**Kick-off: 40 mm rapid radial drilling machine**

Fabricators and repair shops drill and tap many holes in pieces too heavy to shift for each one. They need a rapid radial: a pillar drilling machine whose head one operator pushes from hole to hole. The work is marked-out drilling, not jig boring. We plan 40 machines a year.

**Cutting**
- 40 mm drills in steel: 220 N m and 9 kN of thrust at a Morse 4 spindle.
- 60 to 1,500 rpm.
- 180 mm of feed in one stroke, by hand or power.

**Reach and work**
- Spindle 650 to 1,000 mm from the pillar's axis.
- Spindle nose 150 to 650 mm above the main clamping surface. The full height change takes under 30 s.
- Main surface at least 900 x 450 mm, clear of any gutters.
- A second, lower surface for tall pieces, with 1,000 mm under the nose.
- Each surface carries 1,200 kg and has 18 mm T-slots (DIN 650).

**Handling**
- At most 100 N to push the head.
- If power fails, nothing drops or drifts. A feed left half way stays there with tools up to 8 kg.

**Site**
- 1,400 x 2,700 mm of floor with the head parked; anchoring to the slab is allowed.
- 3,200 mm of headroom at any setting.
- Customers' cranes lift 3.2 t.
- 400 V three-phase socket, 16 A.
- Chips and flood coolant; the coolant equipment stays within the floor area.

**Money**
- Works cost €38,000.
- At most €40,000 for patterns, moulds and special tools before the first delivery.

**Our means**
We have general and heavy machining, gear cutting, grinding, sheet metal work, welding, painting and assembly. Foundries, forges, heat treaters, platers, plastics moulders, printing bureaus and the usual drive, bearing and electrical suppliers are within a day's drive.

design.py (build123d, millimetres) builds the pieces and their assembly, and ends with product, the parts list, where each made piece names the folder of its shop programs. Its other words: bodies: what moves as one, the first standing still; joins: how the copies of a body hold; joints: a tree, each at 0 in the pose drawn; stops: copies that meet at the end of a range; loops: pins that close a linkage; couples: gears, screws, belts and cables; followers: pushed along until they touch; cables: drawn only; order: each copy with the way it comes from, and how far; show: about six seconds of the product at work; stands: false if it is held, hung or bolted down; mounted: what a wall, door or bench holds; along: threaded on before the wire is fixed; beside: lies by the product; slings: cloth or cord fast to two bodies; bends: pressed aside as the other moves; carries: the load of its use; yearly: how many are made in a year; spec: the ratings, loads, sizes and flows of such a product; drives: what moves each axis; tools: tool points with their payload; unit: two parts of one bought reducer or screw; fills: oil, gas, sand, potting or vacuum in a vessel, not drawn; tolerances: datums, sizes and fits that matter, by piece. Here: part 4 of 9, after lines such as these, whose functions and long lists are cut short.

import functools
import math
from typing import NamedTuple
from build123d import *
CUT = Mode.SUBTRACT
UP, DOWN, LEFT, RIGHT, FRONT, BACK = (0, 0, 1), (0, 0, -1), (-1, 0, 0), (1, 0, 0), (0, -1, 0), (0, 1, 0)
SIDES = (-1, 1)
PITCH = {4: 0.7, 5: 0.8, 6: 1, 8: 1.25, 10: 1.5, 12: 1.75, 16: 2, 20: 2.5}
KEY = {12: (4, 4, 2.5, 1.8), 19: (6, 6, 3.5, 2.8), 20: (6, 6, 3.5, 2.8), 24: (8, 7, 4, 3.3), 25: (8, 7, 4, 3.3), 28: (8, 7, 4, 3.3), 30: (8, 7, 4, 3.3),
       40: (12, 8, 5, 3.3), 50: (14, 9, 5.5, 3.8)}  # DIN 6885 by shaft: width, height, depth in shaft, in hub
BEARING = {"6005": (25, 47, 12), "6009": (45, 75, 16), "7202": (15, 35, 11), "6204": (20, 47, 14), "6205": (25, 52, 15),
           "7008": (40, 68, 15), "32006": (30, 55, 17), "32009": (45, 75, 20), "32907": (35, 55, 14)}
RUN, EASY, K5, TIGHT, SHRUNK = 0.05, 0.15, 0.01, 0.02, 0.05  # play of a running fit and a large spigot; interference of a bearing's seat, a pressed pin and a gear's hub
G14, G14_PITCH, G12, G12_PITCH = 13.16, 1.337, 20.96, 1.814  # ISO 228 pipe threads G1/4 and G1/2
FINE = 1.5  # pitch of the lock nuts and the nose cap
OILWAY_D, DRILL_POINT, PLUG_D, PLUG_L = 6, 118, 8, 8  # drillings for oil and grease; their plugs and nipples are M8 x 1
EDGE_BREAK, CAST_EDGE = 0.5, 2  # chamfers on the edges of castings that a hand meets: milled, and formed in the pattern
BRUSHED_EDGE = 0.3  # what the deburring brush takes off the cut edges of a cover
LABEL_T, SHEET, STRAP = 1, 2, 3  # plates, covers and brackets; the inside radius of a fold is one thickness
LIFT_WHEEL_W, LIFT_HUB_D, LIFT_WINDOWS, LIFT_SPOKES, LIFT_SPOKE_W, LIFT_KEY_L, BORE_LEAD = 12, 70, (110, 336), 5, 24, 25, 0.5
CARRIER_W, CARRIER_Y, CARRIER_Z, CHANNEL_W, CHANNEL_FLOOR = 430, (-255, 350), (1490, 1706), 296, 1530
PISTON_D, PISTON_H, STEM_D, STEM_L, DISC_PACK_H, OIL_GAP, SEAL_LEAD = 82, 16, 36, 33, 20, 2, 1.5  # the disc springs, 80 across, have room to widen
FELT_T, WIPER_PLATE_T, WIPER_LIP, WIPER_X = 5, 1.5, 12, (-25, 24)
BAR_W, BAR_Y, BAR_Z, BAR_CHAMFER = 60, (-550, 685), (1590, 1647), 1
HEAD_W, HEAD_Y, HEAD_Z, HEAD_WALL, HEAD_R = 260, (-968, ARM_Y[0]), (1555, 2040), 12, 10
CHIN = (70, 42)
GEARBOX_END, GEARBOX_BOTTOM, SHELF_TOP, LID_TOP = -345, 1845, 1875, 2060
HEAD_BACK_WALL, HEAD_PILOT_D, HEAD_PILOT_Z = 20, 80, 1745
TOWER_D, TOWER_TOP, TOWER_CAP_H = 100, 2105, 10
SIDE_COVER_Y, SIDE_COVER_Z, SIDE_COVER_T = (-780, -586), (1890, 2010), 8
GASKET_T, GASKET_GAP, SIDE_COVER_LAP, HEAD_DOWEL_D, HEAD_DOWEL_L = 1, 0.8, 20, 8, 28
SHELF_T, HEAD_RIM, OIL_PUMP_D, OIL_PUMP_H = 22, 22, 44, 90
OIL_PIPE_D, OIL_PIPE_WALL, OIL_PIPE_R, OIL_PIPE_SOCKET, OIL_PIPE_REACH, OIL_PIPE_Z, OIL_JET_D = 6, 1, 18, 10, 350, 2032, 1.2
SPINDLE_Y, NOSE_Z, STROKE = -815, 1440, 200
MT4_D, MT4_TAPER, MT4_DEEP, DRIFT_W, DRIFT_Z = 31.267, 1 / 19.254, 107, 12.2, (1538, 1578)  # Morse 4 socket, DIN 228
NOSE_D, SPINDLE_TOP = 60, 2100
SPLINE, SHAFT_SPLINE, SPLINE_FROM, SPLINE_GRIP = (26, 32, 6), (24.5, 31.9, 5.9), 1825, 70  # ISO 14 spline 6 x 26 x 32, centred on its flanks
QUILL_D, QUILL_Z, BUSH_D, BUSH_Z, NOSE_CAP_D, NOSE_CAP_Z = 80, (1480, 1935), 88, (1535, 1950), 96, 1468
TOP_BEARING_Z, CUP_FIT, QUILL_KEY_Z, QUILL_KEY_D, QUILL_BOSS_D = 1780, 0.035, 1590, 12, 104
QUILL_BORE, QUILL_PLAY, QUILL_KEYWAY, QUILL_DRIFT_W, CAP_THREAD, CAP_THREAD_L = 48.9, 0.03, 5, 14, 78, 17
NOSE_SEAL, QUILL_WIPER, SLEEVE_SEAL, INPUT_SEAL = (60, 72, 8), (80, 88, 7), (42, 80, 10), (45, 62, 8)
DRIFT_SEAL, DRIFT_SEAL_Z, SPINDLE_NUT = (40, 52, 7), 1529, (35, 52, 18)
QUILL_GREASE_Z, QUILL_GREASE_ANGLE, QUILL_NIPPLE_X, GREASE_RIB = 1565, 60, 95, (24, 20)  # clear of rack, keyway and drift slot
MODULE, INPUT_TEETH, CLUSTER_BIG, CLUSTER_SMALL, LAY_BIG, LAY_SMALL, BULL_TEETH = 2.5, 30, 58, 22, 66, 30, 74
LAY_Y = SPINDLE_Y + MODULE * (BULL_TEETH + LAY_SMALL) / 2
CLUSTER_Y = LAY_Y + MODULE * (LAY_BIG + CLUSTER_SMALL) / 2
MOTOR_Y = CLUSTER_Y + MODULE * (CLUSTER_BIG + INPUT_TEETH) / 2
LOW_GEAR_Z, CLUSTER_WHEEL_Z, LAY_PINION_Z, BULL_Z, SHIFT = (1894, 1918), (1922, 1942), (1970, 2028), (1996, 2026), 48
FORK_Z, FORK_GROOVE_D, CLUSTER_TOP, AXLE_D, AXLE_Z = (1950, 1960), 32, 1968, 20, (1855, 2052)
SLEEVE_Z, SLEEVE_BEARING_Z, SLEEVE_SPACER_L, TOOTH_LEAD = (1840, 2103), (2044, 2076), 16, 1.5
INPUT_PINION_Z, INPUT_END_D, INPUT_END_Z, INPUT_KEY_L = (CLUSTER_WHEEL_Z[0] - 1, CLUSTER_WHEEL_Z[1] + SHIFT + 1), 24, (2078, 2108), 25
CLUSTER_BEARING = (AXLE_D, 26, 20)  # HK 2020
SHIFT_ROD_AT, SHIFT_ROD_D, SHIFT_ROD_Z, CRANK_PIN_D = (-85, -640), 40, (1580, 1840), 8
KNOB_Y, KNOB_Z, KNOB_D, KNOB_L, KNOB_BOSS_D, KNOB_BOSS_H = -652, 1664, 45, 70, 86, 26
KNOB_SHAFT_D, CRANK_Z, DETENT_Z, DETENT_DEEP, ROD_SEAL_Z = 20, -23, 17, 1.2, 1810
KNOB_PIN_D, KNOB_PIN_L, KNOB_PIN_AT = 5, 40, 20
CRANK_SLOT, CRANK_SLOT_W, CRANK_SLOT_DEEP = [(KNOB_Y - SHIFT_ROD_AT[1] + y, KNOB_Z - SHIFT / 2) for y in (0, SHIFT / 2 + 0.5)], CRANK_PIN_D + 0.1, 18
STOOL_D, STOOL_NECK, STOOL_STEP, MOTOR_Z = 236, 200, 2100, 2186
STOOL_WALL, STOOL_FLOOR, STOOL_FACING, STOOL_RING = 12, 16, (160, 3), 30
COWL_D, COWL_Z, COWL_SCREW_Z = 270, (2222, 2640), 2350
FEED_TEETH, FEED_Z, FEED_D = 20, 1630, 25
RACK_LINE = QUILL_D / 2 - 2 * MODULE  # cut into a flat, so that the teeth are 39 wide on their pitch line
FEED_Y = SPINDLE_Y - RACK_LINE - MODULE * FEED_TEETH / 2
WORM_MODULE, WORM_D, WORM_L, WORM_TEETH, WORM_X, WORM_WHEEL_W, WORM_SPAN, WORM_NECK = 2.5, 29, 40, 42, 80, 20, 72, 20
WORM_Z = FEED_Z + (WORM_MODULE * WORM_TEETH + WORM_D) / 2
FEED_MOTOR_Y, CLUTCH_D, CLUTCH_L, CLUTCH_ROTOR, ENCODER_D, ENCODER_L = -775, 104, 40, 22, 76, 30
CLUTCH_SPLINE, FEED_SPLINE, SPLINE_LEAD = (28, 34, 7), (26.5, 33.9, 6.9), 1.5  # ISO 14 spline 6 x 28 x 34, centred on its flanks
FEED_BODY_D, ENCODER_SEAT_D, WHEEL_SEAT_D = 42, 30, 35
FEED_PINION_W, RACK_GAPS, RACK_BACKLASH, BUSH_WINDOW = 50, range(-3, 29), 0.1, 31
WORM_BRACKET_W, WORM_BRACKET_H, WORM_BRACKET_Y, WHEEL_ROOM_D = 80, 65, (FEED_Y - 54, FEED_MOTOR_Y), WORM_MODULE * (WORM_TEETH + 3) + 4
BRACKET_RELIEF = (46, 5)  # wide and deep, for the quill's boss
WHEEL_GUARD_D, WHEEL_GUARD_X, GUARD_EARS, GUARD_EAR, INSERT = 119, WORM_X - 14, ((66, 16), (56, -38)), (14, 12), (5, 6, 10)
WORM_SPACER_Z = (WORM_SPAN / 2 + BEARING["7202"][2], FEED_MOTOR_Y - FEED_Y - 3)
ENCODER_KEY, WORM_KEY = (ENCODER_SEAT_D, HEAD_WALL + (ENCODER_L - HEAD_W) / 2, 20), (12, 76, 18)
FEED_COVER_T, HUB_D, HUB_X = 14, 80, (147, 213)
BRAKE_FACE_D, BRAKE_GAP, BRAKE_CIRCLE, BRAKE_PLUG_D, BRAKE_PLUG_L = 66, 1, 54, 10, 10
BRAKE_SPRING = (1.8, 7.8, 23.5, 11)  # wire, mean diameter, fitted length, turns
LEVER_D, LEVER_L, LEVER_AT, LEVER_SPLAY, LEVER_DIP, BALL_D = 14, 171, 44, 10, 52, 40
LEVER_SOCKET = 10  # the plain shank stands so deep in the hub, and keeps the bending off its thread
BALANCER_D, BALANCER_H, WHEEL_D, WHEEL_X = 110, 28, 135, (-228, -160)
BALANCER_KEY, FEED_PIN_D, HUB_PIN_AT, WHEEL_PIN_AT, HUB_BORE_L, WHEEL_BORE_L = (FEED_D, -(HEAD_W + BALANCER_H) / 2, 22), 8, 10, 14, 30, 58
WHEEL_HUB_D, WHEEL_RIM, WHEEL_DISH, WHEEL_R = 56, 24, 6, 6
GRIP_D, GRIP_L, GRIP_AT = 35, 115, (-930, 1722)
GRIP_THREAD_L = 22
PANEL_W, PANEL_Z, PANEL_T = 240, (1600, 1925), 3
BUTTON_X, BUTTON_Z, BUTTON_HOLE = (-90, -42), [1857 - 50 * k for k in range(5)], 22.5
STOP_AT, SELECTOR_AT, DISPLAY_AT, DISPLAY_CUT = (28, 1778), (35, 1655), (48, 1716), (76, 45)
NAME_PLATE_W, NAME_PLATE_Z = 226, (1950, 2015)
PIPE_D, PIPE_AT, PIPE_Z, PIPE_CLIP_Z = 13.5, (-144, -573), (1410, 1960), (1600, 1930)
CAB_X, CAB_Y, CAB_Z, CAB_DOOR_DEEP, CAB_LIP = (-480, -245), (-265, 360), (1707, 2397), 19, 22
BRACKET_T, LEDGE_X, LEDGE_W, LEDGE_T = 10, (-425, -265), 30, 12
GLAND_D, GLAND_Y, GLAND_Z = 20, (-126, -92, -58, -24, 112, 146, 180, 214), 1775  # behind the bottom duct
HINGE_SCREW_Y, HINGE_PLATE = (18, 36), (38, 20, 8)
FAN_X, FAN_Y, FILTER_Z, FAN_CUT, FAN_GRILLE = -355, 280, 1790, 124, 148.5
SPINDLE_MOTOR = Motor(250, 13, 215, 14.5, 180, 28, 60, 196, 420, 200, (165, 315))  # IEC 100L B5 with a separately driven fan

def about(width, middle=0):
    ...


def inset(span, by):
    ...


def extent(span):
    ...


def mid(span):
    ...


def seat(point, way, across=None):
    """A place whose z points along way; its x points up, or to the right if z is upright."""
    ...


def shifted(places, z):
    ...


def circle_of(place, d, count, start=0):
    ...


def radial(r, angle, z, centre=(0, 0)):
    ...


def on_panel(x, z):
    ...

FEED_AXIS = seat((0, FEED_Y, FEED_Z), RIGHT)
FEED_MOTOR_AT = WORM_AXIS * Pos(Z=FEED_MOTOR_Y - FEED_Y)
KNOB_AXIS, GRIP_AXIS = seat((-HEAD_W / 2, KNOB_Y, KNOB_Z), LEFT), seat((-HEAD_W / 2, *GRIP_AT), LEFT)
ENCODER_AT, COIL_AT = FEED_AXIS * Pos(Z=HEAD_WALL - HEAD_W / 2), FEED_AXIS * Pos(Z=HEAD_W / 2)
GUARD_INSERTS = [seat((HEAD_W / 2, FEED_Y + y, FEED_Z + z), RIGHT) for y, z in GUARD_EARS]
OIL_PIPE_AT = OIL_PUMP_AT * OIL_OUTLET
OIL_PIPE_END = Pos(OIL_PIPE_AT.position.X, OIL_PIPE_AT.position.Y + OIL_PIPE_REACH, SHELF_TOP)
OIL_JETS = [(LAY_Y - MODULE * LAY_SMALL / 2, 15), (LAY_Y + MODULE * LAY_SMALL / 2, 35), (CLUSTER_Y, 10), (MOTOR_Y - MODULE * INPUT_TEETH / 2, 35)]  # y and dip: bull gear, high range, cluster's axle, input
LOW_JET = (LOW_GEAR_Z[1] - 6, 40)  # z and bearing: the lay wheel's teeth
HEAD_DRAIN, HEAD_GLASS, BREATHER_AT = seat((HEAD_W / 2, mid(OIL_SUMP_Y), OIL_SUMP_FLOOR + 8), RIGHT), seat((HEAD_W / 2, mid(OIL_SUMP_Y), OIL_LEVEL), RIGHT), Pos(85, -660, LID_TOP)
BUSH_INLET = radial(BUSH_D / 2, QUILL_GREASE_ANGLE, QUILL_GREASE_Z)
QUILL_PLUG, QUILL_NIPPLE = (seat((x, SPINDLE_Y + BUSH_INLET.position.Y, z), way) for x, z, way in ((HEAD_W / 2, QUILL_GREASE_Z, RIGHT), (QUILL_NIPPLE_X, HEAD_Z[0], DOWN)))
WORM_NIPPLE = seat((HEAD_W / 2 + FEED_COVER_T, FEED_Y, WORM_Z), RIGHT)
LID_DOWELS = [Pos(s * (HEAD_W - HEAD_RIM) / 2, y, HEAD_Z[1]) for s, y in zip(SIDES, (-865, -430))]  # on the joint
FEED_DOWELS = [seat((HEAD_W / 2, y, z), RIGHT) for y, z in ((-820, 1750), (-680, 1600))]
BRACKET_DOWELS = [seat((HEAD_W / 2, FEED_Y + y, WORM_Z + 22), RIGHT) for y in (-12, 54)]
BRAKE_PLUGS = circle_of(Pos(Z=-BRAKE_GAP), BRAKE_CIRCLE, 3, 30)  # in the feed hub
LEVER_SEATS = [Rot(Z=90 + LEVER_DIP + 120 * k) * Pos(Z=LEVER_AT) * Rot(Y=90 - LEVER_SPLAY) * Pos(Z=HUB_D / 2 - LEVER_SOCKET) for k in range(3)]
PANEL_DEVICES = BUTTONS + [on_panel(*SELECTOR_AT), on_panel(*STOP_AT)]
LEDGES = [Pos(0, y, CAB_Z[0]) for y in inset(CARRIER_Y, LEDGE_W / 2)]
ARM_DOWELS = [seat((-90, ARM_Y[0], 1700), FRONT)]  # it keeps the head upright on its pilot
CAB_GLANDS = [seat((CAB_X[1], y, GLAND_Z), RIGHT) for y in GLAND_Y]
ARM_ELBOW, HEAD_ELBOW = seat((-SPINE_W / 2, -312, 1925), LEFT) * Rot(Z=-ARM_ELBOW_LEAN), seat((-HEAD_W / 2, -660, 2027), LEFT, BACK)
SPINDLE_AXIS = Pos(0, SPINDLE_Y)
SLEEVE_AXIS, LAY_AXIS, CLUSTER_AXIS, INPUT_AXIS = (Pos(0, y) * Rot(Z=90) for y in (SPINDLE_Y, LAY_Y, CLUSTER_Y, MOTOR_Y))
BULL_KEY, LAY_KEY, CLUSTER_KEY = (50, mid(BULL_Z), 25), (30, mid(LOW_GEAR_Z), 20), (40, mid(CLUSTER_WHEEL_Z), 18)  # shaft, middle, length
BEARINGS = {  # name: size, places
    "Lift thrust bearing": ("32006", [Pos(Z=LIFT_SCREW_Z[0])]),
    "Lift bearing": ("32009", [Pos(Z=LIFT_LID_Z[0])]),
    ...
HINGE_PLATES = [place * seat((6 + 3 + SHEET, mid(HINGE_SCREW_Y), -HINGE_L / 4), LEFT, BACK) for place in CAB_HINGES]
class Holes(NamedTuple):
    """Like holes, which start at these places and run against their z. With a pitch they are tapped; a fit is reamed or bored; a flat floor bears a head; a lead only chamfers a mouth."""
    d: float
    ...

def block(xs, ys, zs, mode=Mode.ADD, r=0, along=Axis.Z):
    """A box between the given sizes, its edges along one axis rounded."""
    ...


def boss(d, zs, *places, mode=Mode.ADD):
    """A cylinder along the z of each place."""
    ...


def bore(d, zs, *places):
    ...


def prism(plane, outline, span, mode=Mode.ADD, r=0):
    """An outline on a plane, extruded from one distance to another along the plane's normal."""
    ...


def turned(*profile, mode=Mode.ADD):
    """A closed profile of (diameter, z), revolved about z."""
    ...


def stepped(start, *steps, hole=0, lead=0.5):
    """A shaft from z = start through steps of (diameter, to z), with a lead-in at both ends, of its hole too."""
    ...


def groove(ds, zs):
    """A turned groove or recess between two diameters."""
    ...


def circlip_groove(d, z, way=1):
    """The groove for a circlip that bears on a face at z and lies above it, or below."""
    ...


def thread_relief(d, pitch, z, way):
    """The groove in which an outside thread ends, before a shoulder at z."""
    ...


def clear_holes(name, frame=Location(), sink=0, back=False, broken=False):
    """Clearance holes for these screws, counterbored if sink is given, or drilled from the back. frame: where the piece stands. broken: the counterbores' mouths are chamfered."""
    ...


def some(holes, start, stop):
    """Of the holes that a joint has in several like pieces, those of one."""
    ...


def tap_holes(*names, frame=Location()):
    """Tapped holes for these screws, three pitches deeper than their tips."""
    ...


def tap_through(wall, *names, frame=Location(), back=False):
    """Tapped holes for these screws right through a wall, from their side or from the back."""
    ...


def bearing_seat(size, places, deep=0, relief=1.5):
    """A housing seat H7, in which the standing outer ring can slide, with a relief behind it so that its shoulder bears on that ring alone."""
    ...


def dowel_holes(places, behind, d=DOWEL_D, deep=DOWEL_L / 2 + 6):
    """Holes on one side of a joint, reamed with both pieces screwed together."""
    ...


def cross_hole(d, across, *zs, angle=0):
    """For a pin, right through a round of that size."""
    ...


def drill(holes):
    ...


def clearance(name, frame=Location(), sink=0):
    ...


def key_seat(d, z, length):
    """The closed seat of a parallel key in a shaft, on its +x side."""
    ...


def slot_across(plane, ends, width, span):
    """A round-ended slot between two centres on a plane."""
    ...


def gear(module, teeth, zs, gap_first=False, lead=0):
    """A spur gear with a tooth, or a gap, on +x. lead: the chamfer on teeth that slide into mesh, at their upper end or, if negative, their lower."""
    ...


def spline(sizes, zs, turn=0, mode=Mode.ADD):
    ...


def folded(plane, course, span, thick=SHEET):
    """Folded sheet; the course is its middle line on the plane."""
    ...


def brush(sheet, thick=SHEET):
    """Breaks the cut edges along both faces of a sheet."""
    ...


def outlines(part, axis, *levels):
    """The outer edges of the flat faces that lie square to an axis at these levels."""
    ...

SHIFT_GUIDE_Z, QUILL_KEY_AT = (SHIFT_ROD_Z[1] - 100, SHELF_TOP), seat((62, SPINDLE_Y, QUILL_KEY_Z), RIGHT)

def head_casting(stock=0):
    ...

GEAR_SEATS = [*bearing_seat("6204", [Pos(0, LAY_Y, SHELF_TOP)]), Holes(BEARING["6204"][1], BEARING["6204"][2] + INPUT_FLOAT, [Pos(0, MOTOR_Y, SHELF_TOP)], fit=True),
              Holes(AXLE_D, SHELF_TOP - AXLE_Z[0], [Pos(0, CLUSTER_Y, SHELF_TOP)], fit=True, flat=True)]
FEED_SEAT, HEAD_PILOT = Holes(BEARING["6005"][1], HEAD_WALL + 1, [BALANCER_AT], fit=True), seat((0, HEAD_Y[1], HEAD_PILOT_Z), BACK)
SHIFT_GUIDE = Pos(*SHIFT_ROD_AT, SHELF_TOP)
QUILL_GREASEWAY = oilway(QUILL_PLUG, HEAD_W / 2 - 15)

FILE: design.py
HEAD_HOLES = [
    Holes(PLUG_D, QUILL_GREASE_Z - HEAD_Z[0], [QUILL_NIPPLE], 1),
    Holes(SHIFT_ROD_D, SEAL_LEAD, [SHIFT_GUIDE], lead=True), Holes(SHIFT_ROD_D, extent(SHIFT_GUIDE_Z) + 1, [SHIFT_GUIDE], fit=True),
    *GEAR_SEATS, FEED_SEAT, Holes(64, HEAD_WALL + 1, [KNOB_AXIS], fit=True), Holes(HEAD_PILOT_D, 1, [HEAD_PILOT], lead=True),
    Holes(HEAD_PILOT_D, HEAD_BACK_WALL + 1, [HEAD_PILOT], fit=True), *clear_holes("Head screw", back=True), *clear_holes("Encoder screw", sink=5),
    Holes(G14, HEAD_RIM + 3, [HEAD_ELBOW, HEAD_DRAIN], G14_PITCH), Holes(G12, HEAD_WALL + 4, [HEAD_GLASS], G12_PITCH),
    Holes(16, GRIP_THREAD_L + 4, [GRIP_AXIS], PITCH[16]), Holes(16, 24, [QUILL_KEY_AT], PITCH[16]),
    Holes(60, HEAD_WALL + 3, [seat((0, LAY_Y, HEAD_Z[0]), DOWN)], FINE),  # work lamp
    Holes(OIL_PIPE_D, OIL_PIPE_SOCKET, [OIL_PIPE_END]), dowel_holes(ARM_DOWELS, True),
    dowel_holes(LID_DOWELS + FEED_DOWELS, False, HEAD_DOWEL_D, 18), *tap_holes("Lid screw", "Panel screw", "Oil pump screw"),
    *tap_through(HEAD_WALL, "Side cover screw", "Feed housing screw", "Balancer screw", "Knob boss screw", "Pipe clip screw"),
    *tap_through(HEAD_WALL, "Range stand screw", back=True), *tap_through(HEAD_BACK_WALL, "Head box screw", back=True)]


def make_head():
    with BuildPart() as head:
        add(head_casting())
        underside = outlines(head, Axis.X, *about(HEAD_W)).filter_by_position(Axis.Y, HEAD_Y[0] + 2 * HEAD_R, GEARBOX_END).filter_by_position(Axis.Z, 0, GEARBOX_BOTTOM + 1)
        chamfer(underside + outlines(head, Axis.Y, HEAD_Y[1]).group_by(Axis.Z)[0], EDGE_BREAK)
        drill(HEAD_HOLES + QUILL_GREASEWAY)
    return head.part


def head_lid_casting(stock=0):
    with BuildPart() as lid:
        block(about(HEAD_W), (HEAD_Y[0], GEARBOX_END), (HEAD_Z[1] - stock, LID_TOP), r=HEAD_R)
        chamfer(outlines(lid, Axis.Z, LID_TOP), CAST_EDGE / 2)
        boss(TOWER_D, (LID_TOP, TOWER_TOP + stock), SPINDLE_AXIS)
        fillet([edge for edge in lid.edges().filter_by(GeomType.CIRCLE).filter_by_position(Axis.Z, LID_TOP - 1, LID_TOP + 1) if edge.radius > 2 * HEAD_R], 4)
        boss(STOOL_NECK + 4, (HEAD_Z[1], LID_TOP + stock), INPUT_AXIS)
        bore(LID_CORE, (HEAD_Z[1] - stock, TOWER_TOP + stock), SPINDLE_AXIS, INPUT_AXIS)
    return lid.part


LID_T, LID_CORE = LID_TOP - HEAD_Z[1], 60
LID_SEATS = [*bearing_seat("6009", [SPINDLE_AXIS * Pos(Z=TOWER_TOP)], TOWER_TOP - SLEEVE_BEARING_Z[0], 4), *bearing_seat("6009", [INPUT_AXIS * Pos(Z=LID_TOP)], 12, 8)]
LID_HOLES = [*bearing_seat("6204", [seat((0, LAY_Y, HEAD_Z[1]), DOWN)]), Holes(AXLE_D, AXLE_Z[1] + 2 - HEAD_Z[1], [seat((0, CLUSTER_Y, HEAD_Z[1]), DOWN)], fit=True),
             dowel_holes(LID_DOWELS, True, HEAD_DOWEL_D, LID_T), Holes(G12, LID_T, [BREATHER_AT], G12_PITCH),
             *clear_holes("Lid screw", sink=9, broken=True), *tap_holes("Tower screw"), *tap_through(LID_T, "Stool screw")]


def make_head_lid():  # closed with liquid sealant
    with BuildPart() as lid:
        add(head_lid_casting())
        drill(LID_SEATS + LID_HOLES)
    return lid.part


TOWER_CAP_HOLES = [*clear_holes("Tower screw", Pos(0, SPINDLE_Y, TOWER_TOP), 6), Holes(PLUG_D, TOWER_CAP_H, [Pos(Z=TOWER_CAP_H)], 1)]  # the spline is greased through its middle


def make_tower_cap():
    _, outer, wide = BEARING["6009"]
    with BuildPart() as cap:  # its spigot holds the sleeve's bearings down
        stepped(SLEEVE_BEARING_Z[1] + wide + 0.1 - TOWER_TOP, (outer - 0.2, 0), (TOWER_D, TOWER_CAP_H))
        bore(outer - 7, (-TOWER_D, 0))
        drill(TOWER_CAP_HOLES)
    return cap.part


STOOL_AT, STOOL_H = Pos(0, MOTOR_Y, LID_TOP), MOTOR_Z - LID_TOP
STOOL_ROOM = [(SPINDLE_MOTOR.spigot, STOOL_H - STOOL_RING), (STOOL_D - 2 * STOOL_WALL, STOOL_H - STOOL_RING - 6), (STOOL_D - 2 * STOOL_WALL, STOOL_STEP - LID_TOP + 14),
              (STOOL_NECK - 2 * STOOL_WALL, STOOL_STEP - LID_TOP + 8), (STOOL_NECK - 2 * STOOL_WALL, STOOL_FLOOR + STOOL_FACING[1])]  # cored
STOOL_HOLES = [*clear_holes("Stool screw", STOOL_AT, back=True), *tap_holes("Spindle motor screw", frame=STOOL_AT)]

def round_stool_room(part):
    fillet([edge for edge in part.edges().filter_by(GeomType.CIRCLE) if (round(2 * edge.radius), round(edge.center().Z)) in STOOL_ROOM[1:]], 4)


def make_motor_stool():
    step, top, outer, (facing, sunk) = STOOL_STEP - LID_TOP, STOOL_H, BEARING["6009"][1], STOOL_FACING
    seal, seal_z = INPUT_SEAL[1], STOOL_FLOOR - INPUT_SEAL[2]
    with BuildPart() as stool:  # centred on the input bearing; IEC 100 B5 bell at the top
        turned((outer, 0), (STOOL_NECK, 0), (STOOL_NECK, step), (STOOL_D, step), (STOOL_D, top - STOOL_WALL), (SPINDLE_MOTOR.flange, top - STOOL_WALL),
               (SPINDLE_MOTOR.flange, top), (SPINDLE_MOTOR.spigot, top), *STOOL_ROOM, (facing, STOOL_FLOOR + sunk), (facing, STOOL_FLOOR),
               (seal, STOOL_FLOOR), (seal, seal_z), (outer - 7, seal_z), (outer - 7, 4), (outer, 4))
        round_stool_room(stool)
        chamfer(outlines(stool, Axis.Z, step, top - STOOL_WALL, top), EDGE_BREAK)
        drill(STOOL_HOLES)
    return stool.part


COWL_NOTCH = (26, MOTOR_Z + SPINDLE_MOTOR.box_z[1] + 4 - COWL_Z[0])  # passes the terminal box: degrees to each side, height


def make_motor_cowl():
    frame, aside = Pos(0, MOTOR_Y, COWL_Z[0]), COWL_D * math.tan(math.radians(COWL_NOTCH[0]))
    with BuildPart() as cowl:
        boss(COWL_D, (0, extent(COWL_Z) - SHEET))
        bore(COWL_D - 2 * SHEET, (0, extent(COWL_Z)))
        prism(Plane.XY, [(0, 0), (aside, COWL_D), (-aside, COWL_D)], (0, COWL_NOTCH[1]), CUT)
        chamfer(cowl.edges().group_by(Axis.Z)[0].filter_by(GeomType.CIRCLE), BRUSHED_EDGE)
        clearance("Cowl screw", frame)
    return cowl.part


def make_cowl_top():
    with BuildPart() as top:
        with BuildSketch():
            Circle(COWL_D / 2)
            with PolarLocations(75, 24):
                SlotOverall(70, 6, mode=CUT)  # air inlet
        extrude(amount=SHEET)
    return top.part


def make_side_cover():
    face = -HEAD_W / 2 - GASKET_GAP
    with BuildPart() as cover:
        block((face - SIDE_COVER_T, face), SIDE_COVER_Y, SIDE_COVER_Z, r=8, along=Axis.X)
        clearance("Side cover screw")
    return cover.part


def make_side_gasket():
    with BuildPart() as gasket:
        for by, r, mode in ((1, 7, Mode.ADD), (SIDE_COVER_LAP, 12, CUT)):
            block((-HEAD_W / 2 - GASKET_T, -HEAD_W / 2), inset(SIDE_COVER_Y, by), inset(SIDE_COVER_Z, by), mode, r, Axis.X)
        clearance("Side cover screw")
    return gasket.part


def make_control_panel(brushed=True):
    frame = on_panel(0, mid(PANEL_Z))
    with BuildPart() as panel:
        block(about(PANEL_W), about(extent(PANEL_Z)), (-PANEL_T, 0), r=5)
        if brushed:
            brush(panel, PANEL_T)
        bore(BUTTON_HOLE, (-PANEL_T, 0), *[frame.inverse() * place for place in PANEL_DEVICES])
        block(about(DISPLAY_CUT[0], DISPLAY_AT[0]), about(DISPLAY_CUT[1], DISPLAY_AT[1] - mid(PANEL_Z)), (-PANEL_T, 0), CUT)
        clearance("Panel screw", frame)
    return panel.part


def make_name_plate(brushed=True):
    with BuildPart() as plate:
        block(about(NAME_PLATE_W), about(extent(NAME_PLATE_Z)), (0, LABEL_T), r=4)
        if brushed:
            brush(plate, LABEL_T)
    return plate.part


def make_grip():
    with BuildPart() as grip:
        stepped(-GRIP_THREAD_L, (16, 0), (GRIP_D, GRIP_L), lead=1.5)
        thread_relief(16, PITCH[16], 0, -1)
    return grip.part


PIPE_BORE, PIPE_THREAD_L = 8.9, 13


def make_coolant_pipe():
    with BuildPart() as pipe:
        stepped(0, (G14, PIPE_THREAD_L), (PIPE_D, extent(PIPE_Z)), hole=PIPE_BORE, lead=0.3)  # G1/4 male
    return pipe.part


def make_gear_oil_pipe():
    """It arches over the gears from the pump to a blind hole in the shelf, with a jet for each mesh and one for the cluster's bearings."""
    (x, y, z), end = OIL_PIPE_AT.position, OIL_PIPE_END.position
    with BuildPart() as pipe:
        with BuildLine(Plane.YZ.offset(x)):
            FilletPolyline((y, z - OIL_PIPE_SOCKET), (y, OIL_PIPE_Z), (end.Y, OIL_PIPE_Z), (end.Y, end.Z - OIL_PIPE_SOCKET + 1), radius=OIL_PIPE_R)
        with BuildSketch(Plane((x, y, z - OIL_PIPE_SOCKET))):
            Circle(OIL_PIPE_D / 2)
            Circle(OIL_PIPE_D / 2 - OIL_PIPE_WALL, mode=CUT)
        sweep()
        bore(OIL_JET_D, (0, OIL_PIPE_D), radial(0, LOW_JET[1], LOW_JET[0], (x, y)), *[Pos(x, at, OIL_PIPE_Z) * Rot(Y=90 + dip) for at, dip in OIL_JETS])
    return pipe.part


# Quill and spindle; z counts from the floor, with the quill up

BUSH_HOLES = [Holes(QUILL_KEY_D + 1, 6, [radial(BUSH_D / 2, 0, QUILL_KEY_Z)]), Holes(5, 6, [BUSH_INLET])]


def make_quill_bush():
    """Bonded into the head, which leaves its honed bore true and seals the oil. Its upper end stands out of the oil and carries the drive sleeve's seal."""
    with BuildPart() as bush:
        stepped(BUSH_Z[0], (TOWER_D, HEAD_Z[0]), (BUSH_D - RUN, SHELF_TOP), (BUSH_D - 0.5, BUSH_Z[1]), hole=QUILL_D, lead=1)
        bore(QUILL_WIPER[1], (BUSH_Z[0], BUSH_Z[0] + QUILL_WIPER[2]))
        block(about(BUSH_D), (-BUSH_D, -BUSH_WINDOW), about(FEED_PINION_W, FEED_Z), CUT)  # the pinion reaches the rack here
        drill(BUSH_HOLES)
    return bush.part


NOSE_SEAT_Z, TOP_SEAT_Z = (QUILL_Z[0], QUILL_Z[0] + 3 * BEARING["7008"][2]), (TOP_BEARING_Z, TOP_BEARING_Z + BEARING["32907"][2])
DRIFT_ENDS, QUILL_KEYWAY_ENDS = inset(DRIFT_Z, DRIFT_W / 2), (QUILL_KEY_Z, QUILL_KEY_Z + STROKE)
SPINDLE_THREAD_Z, CAP_THREAD_Z = (TOP_SEAT_Z[1] - 1, TOP_SEAT_Z[1] + SPINDLE_NUT[2] + 2), (QUILL_Z[0] + 3 - NOSE_CAP_Z, QUILL_Z[0] + CAP_THREAD_L - NOSE_CAP_Z)
RACK_Z = [FEED_Z + k * math.pi * MODULE for k in (RACK_GAPS.start, RACK_GAPS.stop)]


def make_quill():
    nose_d, top_d, shoulder = BEARING["7008"][1], BEARING["32907"][1], QUILL_Z[0] + CAP_THREAD_L + 3
    pitch, slope = math.pi * MODULE, math.tan(math.radians(20))
    root, tip = ((pitch / 2 + RACK_BACKLASH) / 2 + rise * slope for rise in (-1.25 * MODULE, 1.25 * MODULE))
    with BuildPart() as quill:  # it ends short of the bearings, so that the nose cap clamps them
        stepped(QUILL_Z[0] + 0.5, (CAP_THREAD, shoulder), (QUILL_D - QUILL_PLAY, QUILL_Z[1]), hole=QUILL_BORE, lead=1)
        thread_relief(CAP_THREAD, FINE, shoulder, -1)
        bore(nose_d - K5, NOSE_SEAT_Z)  # housing seat 7008
        bore(nose_d - 8, (QUILL_Z[0], NOSE_SEAT_Z[1] + 3))
        bore(DRIFT_SEAL[1], (QUILL_Z[0], DRIFT_SEAL_Z + DRIFT_SEAL[2]))  # the seal that keeps what enters by the drift slots off the bearings
        bore(top_d - CUP_FIT, TOP_SEAT_Z)  # housing seat 32907, P7
        bore(top_d + 0.4, (TOP_SEAT_Z[1], QUILL_Z[1]))
        block(about(QUILL_D), (-QUILL_D, -RACK_LINE - MODULE), RACK_Z, CUT)
        with BuildSketch(Plane.YZ):  # rack, module 2.5
            with Locations(*[(-RACK_LINE, FEED_Z + (k + 0.5) * pitch) for k in RACK_GAPS]):
                Polygon((-1.25 * MODULE, -tip), (1.25 * MODULE, -root), (1.25 * MODULE, root), (-1.25 * MODULE, tip), align=None)
        extrude(amount=QUILL_D / 2, both=True, mode=CUT)
        slot_across(Plane.YZ, [(0, z) for z in QUILL_KEYWAY_ENDS], QUILL_KEY_D, (QUILL_D / 2 - QUILL_KEYWAY, QUILL_D))
        slot_across(Plane.XZ, [(0, z) for z in DRIFT_ENDS], QUILL_DRIFT_W, about(QUILL_D))  # for the drift
    return quill.part


NOSE_CAP_HOLES = [Holes(5, 6, circle_of(Rot(X=180), 84, 2))]  # for a pin spanner


def make_nose_cap():
    face, top = QUILL_Z[0] - NOSE_CAP_Z, BUSH_Z[0] - NOSE_CAP_Z
    with BuildPart() as cap:
        stepped(0, (NOSE_CAP_D, top), hole=NOSE_D + 1, lead=1.5)
        bore(NOSE_SEAL[1], (0, NOSE_SEAL[2]))
        bore(CAP_THREAD + 0.5, (face, CAP_THREAD_Z[0]))
        bore(CAP_THREAD, CAP_THREAD_Z)
        bore(QUILL_D + 0.2, (CAP_THREAD_Z[1], top))
        drill(NOSE_CAP_HOLES)
    return cap.part


def make_spindle():
    """Three 7008 in tandem take the thrust; the lock nut sets the 32907 against them."""
    top_d = BEARING["32907"][0]
    with BuildPart() as spindle:  # shaft seat 7008 with the seal's land, shaft seat 32907, then M35 x 1.5; the spline runs out in the full shaft
        stepped(NOSE_Z, (NOSE_D, QUILL_Z[0] - 2), (48, QUILL_Z[0]), (40 + K5, DRIFT_Z[0] - 1), (39.5, TOP_BEARING_Z - 5),
                (top_d + K5, SPINDLE_THREAD_Z[0]), (top_d, SPINDLE_THREAD_Z[1]))
        thread_relief(top_d, FINE, SPINDLE_THREAD_Z[0], -1)
        circlip_groove(40, NOSE_SEAT_Z[1])
        boss(SHAFT_SPLINE[1], (SPINDLE_THREAD_Z[1], SPLINE_FROM))
        spline(SHAFT_SPLINE, (SPLINE_FROM, SPINDLE_TOP))
        turned((SPLINE[0] + 1, SPINDLE_TOP), (SPLINE[1] + 1, SPINDLE_TOP), (SPLINE[1] + 1, SPINDLE_TOP - 3), mode=CUT)
        turned((0, NOSE_Z), (MT4_D, NOSE_Z), (MT4_D - MT4_DEEP * MT4_TAPER, NOSE_Z + MT4_DEEP), (0, NOSE_Z + MT4_DEEP), mode=CUT)
        slot_across(Plane.XZ, [(0, z) for z in DRIFT_ENDS], DRIFT_W, about(NOSE_D))
    return spindle.part


# Spindle gears

SLEEVE_THREAD_Z = (SLEEVE_BEARING_Z[1] + BEARING["6009"][2] - 1, SLEEVE_Z[1])


def make_drive_sleeve():
    with BuildPart() as sleeve:  # the seal's land; shaft seats 6009, then M45 x 1.5
        stepped(SLEEVE_Z[0], (SLEEVE_SEAL[0], BULL_Z[0] - 6), (BULL_KEY[0] + SHRUNK, BULL_Z[1]), (58, BULL_Z[1] + 8), (54, SLEEVE_BEARING_Z[0]),
                (45 + K5, SLEEVE_THREAD_Z[0]), (45, SLEEVE_Z[1]), lead=1)
        thread_relief(45, FINE, SLEEVE_THREAD_Z[0], -1)
        circlip_groove(BULL_KEY[0], BULL_Z[0], -1)
        spline(SPLINE, SLEEVE_Z, turn=90, mode=CUT)
        bore(SPLINE[1] + 1, (SLEEVE_Z[0] + SPLINE_GRIP, SLEEVE_Z[1]))
        key_seat(*BULL_KEY)
    return sleeve.part


def spacer(hole, d, length):
    with BuildPart() as ring:
        stepped(0, (d, length), hole=hole, lead=0.3)
    return ring.part


def make_inner_spacer():
    return spacer(BEARING["6009"][0] + 0.2, 53, SLEEVE_SPACER_L)


def make_outer_spacer():
    return spacer(67, BEARING["6009"][1] - 0.2, SLEEVE_SPACER_L)


def keyed_gear(teeth, zs, hole, gap_first, lead=0):
    with BuildPart() as wheel:
        gear(MODULE, teeth, (0, extent(zs)), gap_first, lead)
        turned((0, 0), (hole + 2, 0), (hole, 1), (hole, extent(zs) - 1), (hole + 2, extent(zs)), (0, extent(zs)), mode=CUT)
        block((0, hole / 2 + KEY[hole][3]), about(KEY[hole][0]), (0, extent(zs)), CUT)
    return wheel.part


def make_bull_gear():
    return keyed_gear(BULL_TEETH, BULL_Z, BULL_KEY[0], True)


def make_lay_wheel():
    return keyed_gear(LAY_BIG, LOW_GEAR_Z, LAY_KEY[0], False, TOOTH_LEAD)


def make_cluster_wheel():
    return keyed_gear(CLUSTER_BIG, CLUSTER_WHEEL_Z, CLUSTER_KEY[0], True, TOOTH_LEAD)


def make_lay_shaft():
    d, _, wide = BEARING["6204"]
    with BuildPart() as shaft:  # shaft seats 6204
        stepped(SHELF_TOP - wide, (d + K5, SHELF_TOP), (26, LOW_GEAR_Z[0] - 5), (30 + SHRUNK, LOW_GEAR_Z[1]), (38, LAY_PINION_Z[1]), (26, HEAD_Z[1] - 0.5), (d + K5, HEAD_Z[1] + wide - 1))
        circlip_groove(30, LOW_GEAR_Z[0], -1)
        key_seat(*LAY_KEY)
        gear(MODULE, LAY_SMALL, LAY_PINION_Z, lead=-TOOTH_LEAD)
    return shaft.part


INPUT_CIRCLIP_Z = BEARINGS["Input bearing"][1][0].position.Z + BEARING["6009"][2]


def make_input_shaft():
    d, _, wide = BEARING["6204"]
    with BuildPart() as shaft:  # shaft seats 6204 and 6009
        stepped(SHELF_TOP - wide, (d + K5, SHELF_TOP), (26, CLUSTER_WHEEL_Z[0]), (52, LID_TOP - 12), (45 + K5, INPUT_END_Z[0]), (INPUT_END_D, INPUT_END_Z[1]))
        chamfer(shaft.edges().filter_by_position(Axis.Z, *about(0.1, INPUT_END_Z[0])).sort_by(SortBy.LENGTH)[-1], 1.5)  # leads the seal on
        circlip_groove(INPUT_SEAL[0], INPUT_CIRCLIP_Z)
        key_seat(INPUT_END_D, mid(INPUT_END_Z), INPUT_KEY_L)
        gear(MODULE, INPUT_TEETH, INPUT_PINION_Z)
    return shaft.part


CLUSTER_SEATS = [(z, z + CLUSTER_BEARING[2]) for z in (LOW_GEAR_Z[0], CLUSTER_TOP - CLUSTER_BEARING[2])]


def make_cluster_hub():
    with BuildPart() as hub:  # housing seats HK 2020
        stepped(LOW_GEAR_Z[0], (47, CLUSTER_WHEEL_Z[0]), (40 + SHRUNK, FORK_Z[0] - 0.2), (FORK_GROOVE_D - 0.4, FORK_Z[1] + 0.2), (39.5, CLUSTER_TOP))
        circlip_groove(40, CLUSTER_WHEEL_Z[1])
        key_seat(*CLUSTER_KEY)
        gear(MODULE, CLUSTER_SMALL, LOW_GEAR_Z, True, -TOOTH_LEAD)
        bore(AXLE_D + 2, (LOW_GEAR_Z[0], CLUSTER_TOP))
        for zs in CLUSTER_SEATS:
            bore(CLUSTER_BEARING[1] - TIGHT, zs)
        drill([Holes(CLUSTER_BEARING[1], BORE_LEAD, [seat((0, 0, LOW_GEAR_Z[0]), DOWN), Pos(Z=CLUSTER_TOP)], lead=True)])
    return hub.part


def make_cluster_axle():
    with BuildPart() as axle:
        stepped(AXLE_Z[0], (AXLE_D + 2 * TIGHT, SHELF_TOP), (AXLE_D - K5, AXLE_Z[1]), lead=1)  # the needles run on it
    return axle.part


def make_shift_fork():
    reach = math.dist(SHIFT_ROD_AT, (0, CLUSTER_Y))
    with BuildPart() as fork:
        with BuildSketch() as outline:
            SlotCenterPoint((reach / 2, 0), (0, 0), 30)
            with Locations((reach + 12, 0)):
                RectangleRounded(46, 52, 3, align=(Align.MAX, Align.CENTER))
            Polygon((reach - 60, -15), (reach - 30, -26), (reach - 30, 26), (reach - 60, 15), align=None)
            fillet([corner for corner in outline.vertices() if reach - 61 < corner.X < reach - 29], 30)
            with Locations((reach + 20, 0)):
                SlotCenterToCenter(40, FORK_GROOVE_D, mode=CUT)
        extrude(amount=extent(FORK_Z))
        bore(12, (0, extent(FORK_Z)))
    return fork.part


def make_shift_rod():
    with BuildPart() as rod:
        stepped(SHIFT_ROD_Z[0], (SHIFT_ROD_D - RUN, SHIFT_ROD_Z[1]), (16, FORK_Z[0]), (12 - RUN, FORK_Z[1] - 3), (10, FORK_Z[1] + 13), lead=1)
        for z in (SHIFT_ROD_Z[1], FORK_Z[1] - 3):  # the ends of its guide and of the fork's seat
            chamfer(rod.edges().filter_by_position(Axis.Z, *about(0.1, z)).sort_by(SortBy.LENGTH)[-1], BORE_LEAD)
        thread_relief(10, PITCH[10], FORK_Z[1] - 3, 1)
        groove((SHIFT_ROD_D - 5, SHIFT_ROD_D), about(4, ROD_SEAL_Z))  # O-ring 35 x 3
        slot_across(Plane.YZ, CRANK_SLOT, CRANK_SLOT_W, (-SHIFT_ROD_D / 2, CRANK_SLOT_DEEP - SHIFT_ROD_D / 2))
    return rod.part


CRANK_HOLES = [Holes(CRANK_PIN_D - TIGHT, -CRANK_Z - HEAD_WALL + 1, [seat((-SHIFT / 2, 0, CRANK_Z), DOWN)], fit=True), *cross_hole(KNOB_PIN_D, KNOB_SHAFT_D, KNOB_BOSS_H + KNOB_PIN_AT, angle=90)]
KNOB_BOSS_HOLES, DETENT_HOLE = clear_holes("Knob boss screw", KNOB_AXIS, 6), [Holes(8, 22, [radial(28, 0, DETENT_Z)], PITCH[8])]
KNOB_HOLE, KNOB_BORE_L = cross_hole(KNOB_PIN_D, KNOB_D, KNOB_PIN_AT, angle=90), 38


def make_shift_crank():
    with BuildPart() as crank:
        stepped(CRANK_Z, (62, -HEAD_WALL - 0.2), (KNOB_SHAFT_D - RUN, KNOB_BOSS_H + 36))
        drill(CRANK_HOLES)
        with Locations(*[radial(KNOB_SHAFT_D / 2 - DETENT_DEEP, angle, DETENT_Z) for angle in (0, 180)]):  # a dimple for each range
            Cone(0, 2.5, 1.5, align=(Align.CENTER, Align.CENTER, Align.MIN), mode=CUT)
    return crank.part


def make_knob_boss():
    with BuildPart() as flange:
        stepped(-HEAD_WALL, (64 - RUN, 0), (KNOB_BOSS_D, 10), (56, KNOB_BOSS_H), hole=KNOB_SHAFT_D)
        drill(KNOB_BOSS_HOLES + DETENT_HOLE)
    return flange.part


def make_range_knob():
    with BuildPart() as knob:
        stepped(0.2, (KNOB_D, KNOB_L), lead=2)
        bore(KNOB_SHAFT_D, (0, KNOB_BORE_L))
        drill(KNOB_HOLE)
    return knob.part


# Feed

FEED_SHAFT_X, WHEEL_SEAT_X = (WHEEL_X[0] + 12, HUB_X[0] + HUB_BORE_L - 1), about(WORM_WHEEL_W, WORM_X)
ENCODER_SEAT_X = (HEAD_WALL - HEAD_W / 2, HEAD_WALL - HEAD_W / 2 + ENCODER_L + 2)
FEED_PIN_HOLES = cross_hole(FEED_PIN_D, FEED_D, HUB_X[0] + HUB_PIN_AT, WHEEL_X[1] - WHEEL_PIN_AT)


def make_feed_shaft():
    wall, tip = HEAD_W / 2, FEED_SPLINE[1]
    with BuildPart() as shaft:  # shaft seats 6005
        stepped(FEED_SHAFT_X[0], (FEED_D - TIGHT, -wall), (FEED_D + K5, ENCODER_SEAT_X[0]), (ENCODER_SEAT_D - TIGHT, ENCODER_SEAT_X[1]), (FEED_BODY_D, WHEEL_SEAT_X[0]),
                (WHEEL_SEAT_D - RUN, WHEEL_SEAT_X[1]), (FEED_D + K5, wall + BEARING["6005"][2]), (FEED_D - TIGHT, FEED_SHAFT_X[1]))
        spline(FEED_SPLINE, (WHEEL_SEAT_X[1], wall))
        turned((tip - 2 * SPLINE_LEAD, wall), (tip + 2, wall), (tip + 2, wall - SPLINE_LEAD - 1), mode=CUT)
        for key in (BALANCER_KEY, ENCODER_KEY):
            key_seat(*key)
        drill(FEED_PIN_HOLES)
        gear(MODULE, FEED_TEETH, about(FEED_PINION_W), True)
    return shaft.part


WORM_WHEEL_HOLES, WORM_BACKLASH = clear_holes("Clutch screw", FEED_AXIS * Pos(Z=WORM_X), 7), 0.1


def worm_wheel_blank():
    with BuildPart() as blank:
        stepped(-WORM_WHEEL_W / 2, (WORM_MODULE * (WORM_TEETH + 3), WORM_WHEEL_W / 2), hole=WHEEL_SEAT_D)
        Torus(WORM_Z - FEED_Z, WORM_D / 2 - WORM_MODULE, mode=CUT)  # the throat
    return blank.part


def worm_gap_section(z):
    """The gap that the worm's thread leaves as it rolls on the wheel, so far from the wheel's middle plane."""
    worm, wheel, slope = WORM_D / 2, WORM_MODULE * WORM_TEETH / 2, math.tan(math.radians(20))
    shallow, deep = worm - 1.5 * WORM_MODULE, math.sqrt((worm + 1.25 * WORM_MODULE) ** 2 - z ** 2)

    def flank(reach, side, rolled=1):
        r = math.hypot(reach, z)
        along = side * ((math.pi / 2 + WORM_BACKLASH) * WORM_MODULE / 2 - (r - worm) * slope) + WORM_MODULE / 2 * math.atan2(z, reach)
        touch = rolled * (reach - worm) / (side * slope * reach / r + WORM_MODULE / 2 * z / r ** 2)
        return Vector(wheel + worm - reach, touch, z).rotate(Axis.Z, math.degrees((along - touch) / wheel))

    left, right = ([flank(shallow + (deep - shallow) * k / 5, side) for k in range(6)] for side in SIDES)
    root = [left[-1], *[flank(deep, side, 0) for side in SIDES], right[-1]]
    return Wire([Edge.make_spline(left), Edge.make_spline(root), Edge.make_spline(right[::-1]), Edge.make_line(right[0], left[0])])


def make_worm_wheel():  # throated, so that the worm bears along a line; loose on the shaft until the clutch takes it along
    blank, gap = worm_wheel_blank(), Solid.make_loft([worm_gap_section(k * (WORM_WHEEL_W + 1) / 6) for k in range(-3, 4)])
    with BuildPart() as wheel:
        add(blank)
        with PolarLocations(0, WORM_TEETH, 180 / WORM_TEETH):
            add(gap, mode=CUT)
        drill(WORM_WHEEL_HOLES)
    return wheel.part


def make_worm_wheel_guard():
    """A cup under the worm's bracket: it holds the wheel's grease and keeps hands and wires off the teeth."""
    xs, (ear_d, ear_l) = (WHEEL_GUARD_X, HEAD_W / 2), GUARD_EAR
    with BuildPart() as guard:
        boss(WHEEL_GUARD_D, xs, FEED_AXIS)
        with BuildSketch(Plane((HEAD_W / 2, FEED_Y, FEED_Z), BACK, RIGHT)):
            for ear in GUARD_EARS:
                SlotCenterPoint(Vector(ear) * 0.9, ear, ear_d)
        extrude(amount=-ear_l)
        bore(WHEEL_GUARD_D - 2 * SHEET, (xs[0] + SHEET, xs[1]), FEED_AXIS)
        bore(FEED_BODY_D + 2, xs, FEED_AXIS)
        block(xs, about(WHEEL_GUARD_D, FEED_Y), (WORM_Z - WORM_BRACKET_H / 2 - 1, WORM_Z), CUT)
        block((xs[1] - 22, xs[1]), (FEED_Y, FEED_Y + WHEEL_GUARD_D), about(10, FEED_Z), CUT)  # for the clutch's leads
        bore(INSERT[1], (-ear_l, 0), *GUARD_INSERTS)
    return guard.part


def feed_worm_blank():  # shaft seats 7202
    d, _, wide = BEARING["7202"]
    with BuildPart() as blank:
        stepped(-WORM_SPAN / 2 - wide, (d + K5, -WORM_SPAN / 2), (WORM_NECK, -WORM_L / 2), (WORM_D + 2 * WORM_MODULE, WORM_L / 2), (WORM_NECK, WORM_SPAN / 2),
                (d + K5, WORM_SPAN / 2 + wide + 2), (WORM_KEY[0], WORM_KEY[1] + 12))
    return blank.part


def make_feed_worm():  # one start, right hand
    lead, slope = math.pi * WORM_MODULE, math.tan(math.radians(20))
    flank = [(WORM_D / 2 + rise, lead / 4 + rise * slope) for rise in (-1.25 * WORM_MODULE, 1.25 * WORM_MODULE)]
    gap = Face(Wire.make_polygon([(r, 0, z) for r, z in flank] + [(r, 0, -z) for r, z in reversed(flank)]))
    groove = Solid.sweep(gap, Wire([Edge.make_helix(lead, lead, WORM_D / 2)]), is_frenet=True)
    blank = feed_worm_blank()
    with BuildPart() as worm:
        add(blank)
        for k in range(-3, 3):
            add(Pos(Z=k * lead) * groove, mode=CUT)
        key_seat(*WORM_KEY)
    return worm.part


def make_worm_spacer():  # between the rear bearing and the motor's spigot, faced to set the worm's end play
    return spacer(29, BEARING["7202"][1] - 0.2, extent(WORM_SPACER_Z))


WORM_SEATS = bearing_seat("7202", [FEED_MOTOR_AT], FEED_MOTOR_Y - FEED_Y + WORM_SPACER_Z[0])
WORM_BRACKET_HOLES = [*tap_holes("Feed motor screw", "Worm bracket screw"), Holes(5, 30, shifted([WORM_NIPPLE], -FEED_COVER_T)), dowel_holes(BRACKET_DOWELS, False, HEAD_DOWEL_D, 18)]


def make_worm_bracket():
    """It holds the worm in grease. It is set for the backlash on the bench, with the mesh in sight, and then dowelled to the feed housing."""
    with BuildPart() as bracket:
        block((HEAD_W / 2 - WORM_BRACKET_W, HEAD_W / 2), WORM_BRACKET_Y, about(WORM_BRACKET_H, WORM_Z))
        bore(WHEEL_ROOM_D, (0, HEAD_W), FEED_AXIS)
        block((0, HEAD_W / 2 - WORM_BRACKET_W + BRACKET_RELIEF[1]), about(BRACKET_RELIEF[0], SPINDLE_Y), about(WORM_BRACKET_H, WORM_Z), CUT)
        drill(WORM_SEATS + WORM_BRACKET_HOLES)
    return bracket.part


FEED_COVER_Y, FEED_COVER_Z = (HEAD_Y[1] - 400, HEAD_Y[1]), (HEAD_Z[0] + 5, WORM_Z + 66)
PAD_SCREWS = [seat((HEAD_W / 2 + FEED_COVER_T + 8, FEED_COVER_Y[0] + 2, WORM_Z + z), FRONT) for z in (0, 36)]  # they close the holes for a chuck guard's bracket
PAD_HOLES = [Holes(8, 16, PAD_SCREWS, PITCH[8])]


def feed_housing_casting(stock=0):
    (front, back), (bottom, top), outer = FEED_COVER_Y, FEED_COVER_Z, HEAD_W / 2 + FEED_COVER_T
    with BuildPart() as housing:
        prism(Plane.YZ, [(front + CHIN[0] - 6, bottom), (back, bottom), (back, top), (front, top), (front, bottom + CHIN[1] - 4)], (HEAD_W / 2 - stock, outer), r=8)
        block((outer, outer + 22), (front + 2, front + 38), about(100, WORM_Z), r=8, along=Axis.X)
        chamfer(outlines(housing, Axis.X, outer) + housing.edges().group_by(Axis.X)[-1], CAST_EDGE / 2)
        boss(BRAKE_FACE_D, (outer, HUB_X[0] - BRAKE_GAP + stock), FEED_AXIS)  # the hub's friction plugs run on it
    return housing.part


FEED_COVER_HOLES = [*bearing_seat("6005", [COIL_AT * Rot(X=180)], relief=7), dowel_holes(FEED_DOWELS + BRACKET_DOWELS, True, HEAD_DOWEL_D, FEED_COVER_T),
                    *clear_holes("Feed housing screw", sink=9, broken=True), *clear_holes("Worm bracket screw", sink=9, broken=True),
                    *clear_holes("Coil screw", sink=6, broken=True), *clear_holes("Guard screw", sink=6, broken=True),
                    Holes(HEAD_DOWEL_D, EDGE_BREAK, shifted(FEED_DOWELS + BRACKET_DOWELS, FEED_COVER_T), lead=True),
                    Holes(PLUG_D, FEED_COVER_T, [WORM_NIPPLE], 1)]


def make_feed_housing():
    """The head's right cover, on which the whole feed is built up before it goes into the head."""
    with BuildPart() as housing:
        add(feed_housing_casting())
        drill(FEED_COVER_HOLES + PAD_HOLES)
    return housing.part


HUB_PIN_HOLE, WHEEL_PIN_HOLE = cross_hole(FEED_PIN_D, HUB_D, HUB_PIN_AT), cross_hole(FEED_PIN_D, WHEEL_HUB_D, WHEEL_PIN_AT)
LEVER_THREAD_L = 15
LEVER_HOLES = [Holes(LEVER_D, LEVER_SOCKET + 3, shifted(LEVER_SEATS, LEVER_SOCKET + 3), fit=True, flat=True), Holes(12, LEVER_THREAD_L + 4, LEVER_SEATS, PITCH[12])]
BRAKE_HOLES = [Holes(BRAKE_PLUG_D, BRAKE_PLUG_L + BRAKE_SPRING[2] - BRAKE_GAP, [place * Pos(Z=BRAKE_GAP) * Rot(X=180) for place in BRAKE_PLUGS], flat=True)]


def make_feed_hub():
    with BuildPart() as hub:
        stepped(0, (HUB_D, extent(HUB_X)), lead=3)
        bore(FEED_D, (0, HUB_BORE_L))
        drill(HUB_PIN_HOLE + LEVER_HOLES + BRAKE_HOLES)
    return hub.part


def make_friction_plug():  # three of them drag with 4 N m, and hold the quill where the levers leave it
    with BuildPart() as plug:
        stepped(0, (BRAKE_PLUG_D - EASY, BRAKE_PLUG_L))
    return plug.part


def make_feed_lever():
    with BuildPart() as lever:
        stepped(-LEVER_THREAD_L, (12, 0), (LEVER_D, LEVER_L), (10, LEVER_L + LEVER_THREAD_L), lead=1)
        thread_relief(12, PITCH[12], 0, -1)
        thread_relief(10, PITCH[10], LEVER_L, 1)
    return lever.part


def make_depth_wheel():
    length = extent(WHEEL_X)
    with BuildPart() as wheel:
        turned((0, 0), (WHEEL_HUB_D, 0), (WHEEL_HUB_D, length - WHEEL_RIM - 10), (WHEEL_D - 2 * WHEEL_R - 3, length - WHEEL_RIM), (WHEEL_D, length - WHEEL_RIM),
               (WHEEL_D, length), (WHEEL_D - 30, length), (WHEEL_D - 40, length - WHEEL_DISH), (0, length - WHEEL_DISH))
        fillet([edge for edge in wheel.edges().filter_by(GeomType.CIRCLE) if edge.radius > WHEEL_D / 2 - 1], WHEEL_R)
        bore(FEED_D, (0, WHEEL_BORE_L))
        drill(WHEEL_PIN_HOLE)
    return wheel.part

# Cabinet

def make_cabinet_bracket(brushed=True):
    notch = BAR_Z[0] - WIPER_LIP - 2
    outline = [(-430, CAB_Z[0]), (-430, CAB_Z[0] - LEDGE_T), (-234, CARRIER_Z[0]), (-120, CARRIER_Z[0]), (-68, 1552), (-68, notch),
               (-172, notch), (-172, CAB_Z[0]), (-214, 1853), (CAB_X[1] + 1, 1853), (CAB_X[1] + 1, CAB_Z[0])]
    with BuildPart() as bracket:
        prism(Plane.XZ, outline, (-CARRIER_Y[0], -CAB_Y[0]), r=1)
        if brushed:
            chamfer(outlines(bracket, Axis.Y, CARRIER_Y[0], CAB_Y[0]), BRUSHED_EDGE)
        clearance("Bracket screw")
    return bracket.part


LEDGE_HOLES = [like._replace(places=like.places[::2]) for like in tap_through(LEDGE_T, "Cabinet screw", frame=LEDGES[0])]


def make_bracket_ledge():
    with BuildPart() as ledge:
        block(LEDGE_X, about(LEDGE_W), (-LEDGE_T, 0))
        drill(LEDGE_HOLES)
    return ledge.part


HINGE_PLATE_HOLES = some(tap_through(HINGE_PLATE[2], "Cabinet hinge screw", frame=HINGE_PLATES[0]), 0, 2)


def make_hinge_plate():  # backs the cabinet's sheet under a hinge
    length, wide, thick = HINGE_PLATE
    with BuildPart() as plate:
        block(about(length), about(wide), (-thick, 0))
        drill(HINGE_PLATE_HOLES)
    return plate.part


def make_cabinet(brushed=True):
    """Back and sides in one sheet, with a lip on each side for the door's seal."""
    (door, back), (near, far), lips = inset(CAB_X, SHEET / 2), inset(CAB_Y, SHEET / 2), inset(CAB_Y, CAB_LIP)
    with BuildPart() as cabinet:
        folded(Plane.XY, [(door, lips[0]), (door, near), (back, near), (back, far), (door, far), (door, lips[1])], CAB_Z)
        if brushed:
            brush(cabinet)
        clearance("Cabinet hinge screw")
        bore(GLAND_D + 0.5, about(10), *CAB_GLANDS)
        block(about(FAN_CUT + 0.5, FAN_X), about(10, CAB_Y[1]), about(FAN_CUT + 0.5, FILTER_Z), CUT)
    return cabinet.part
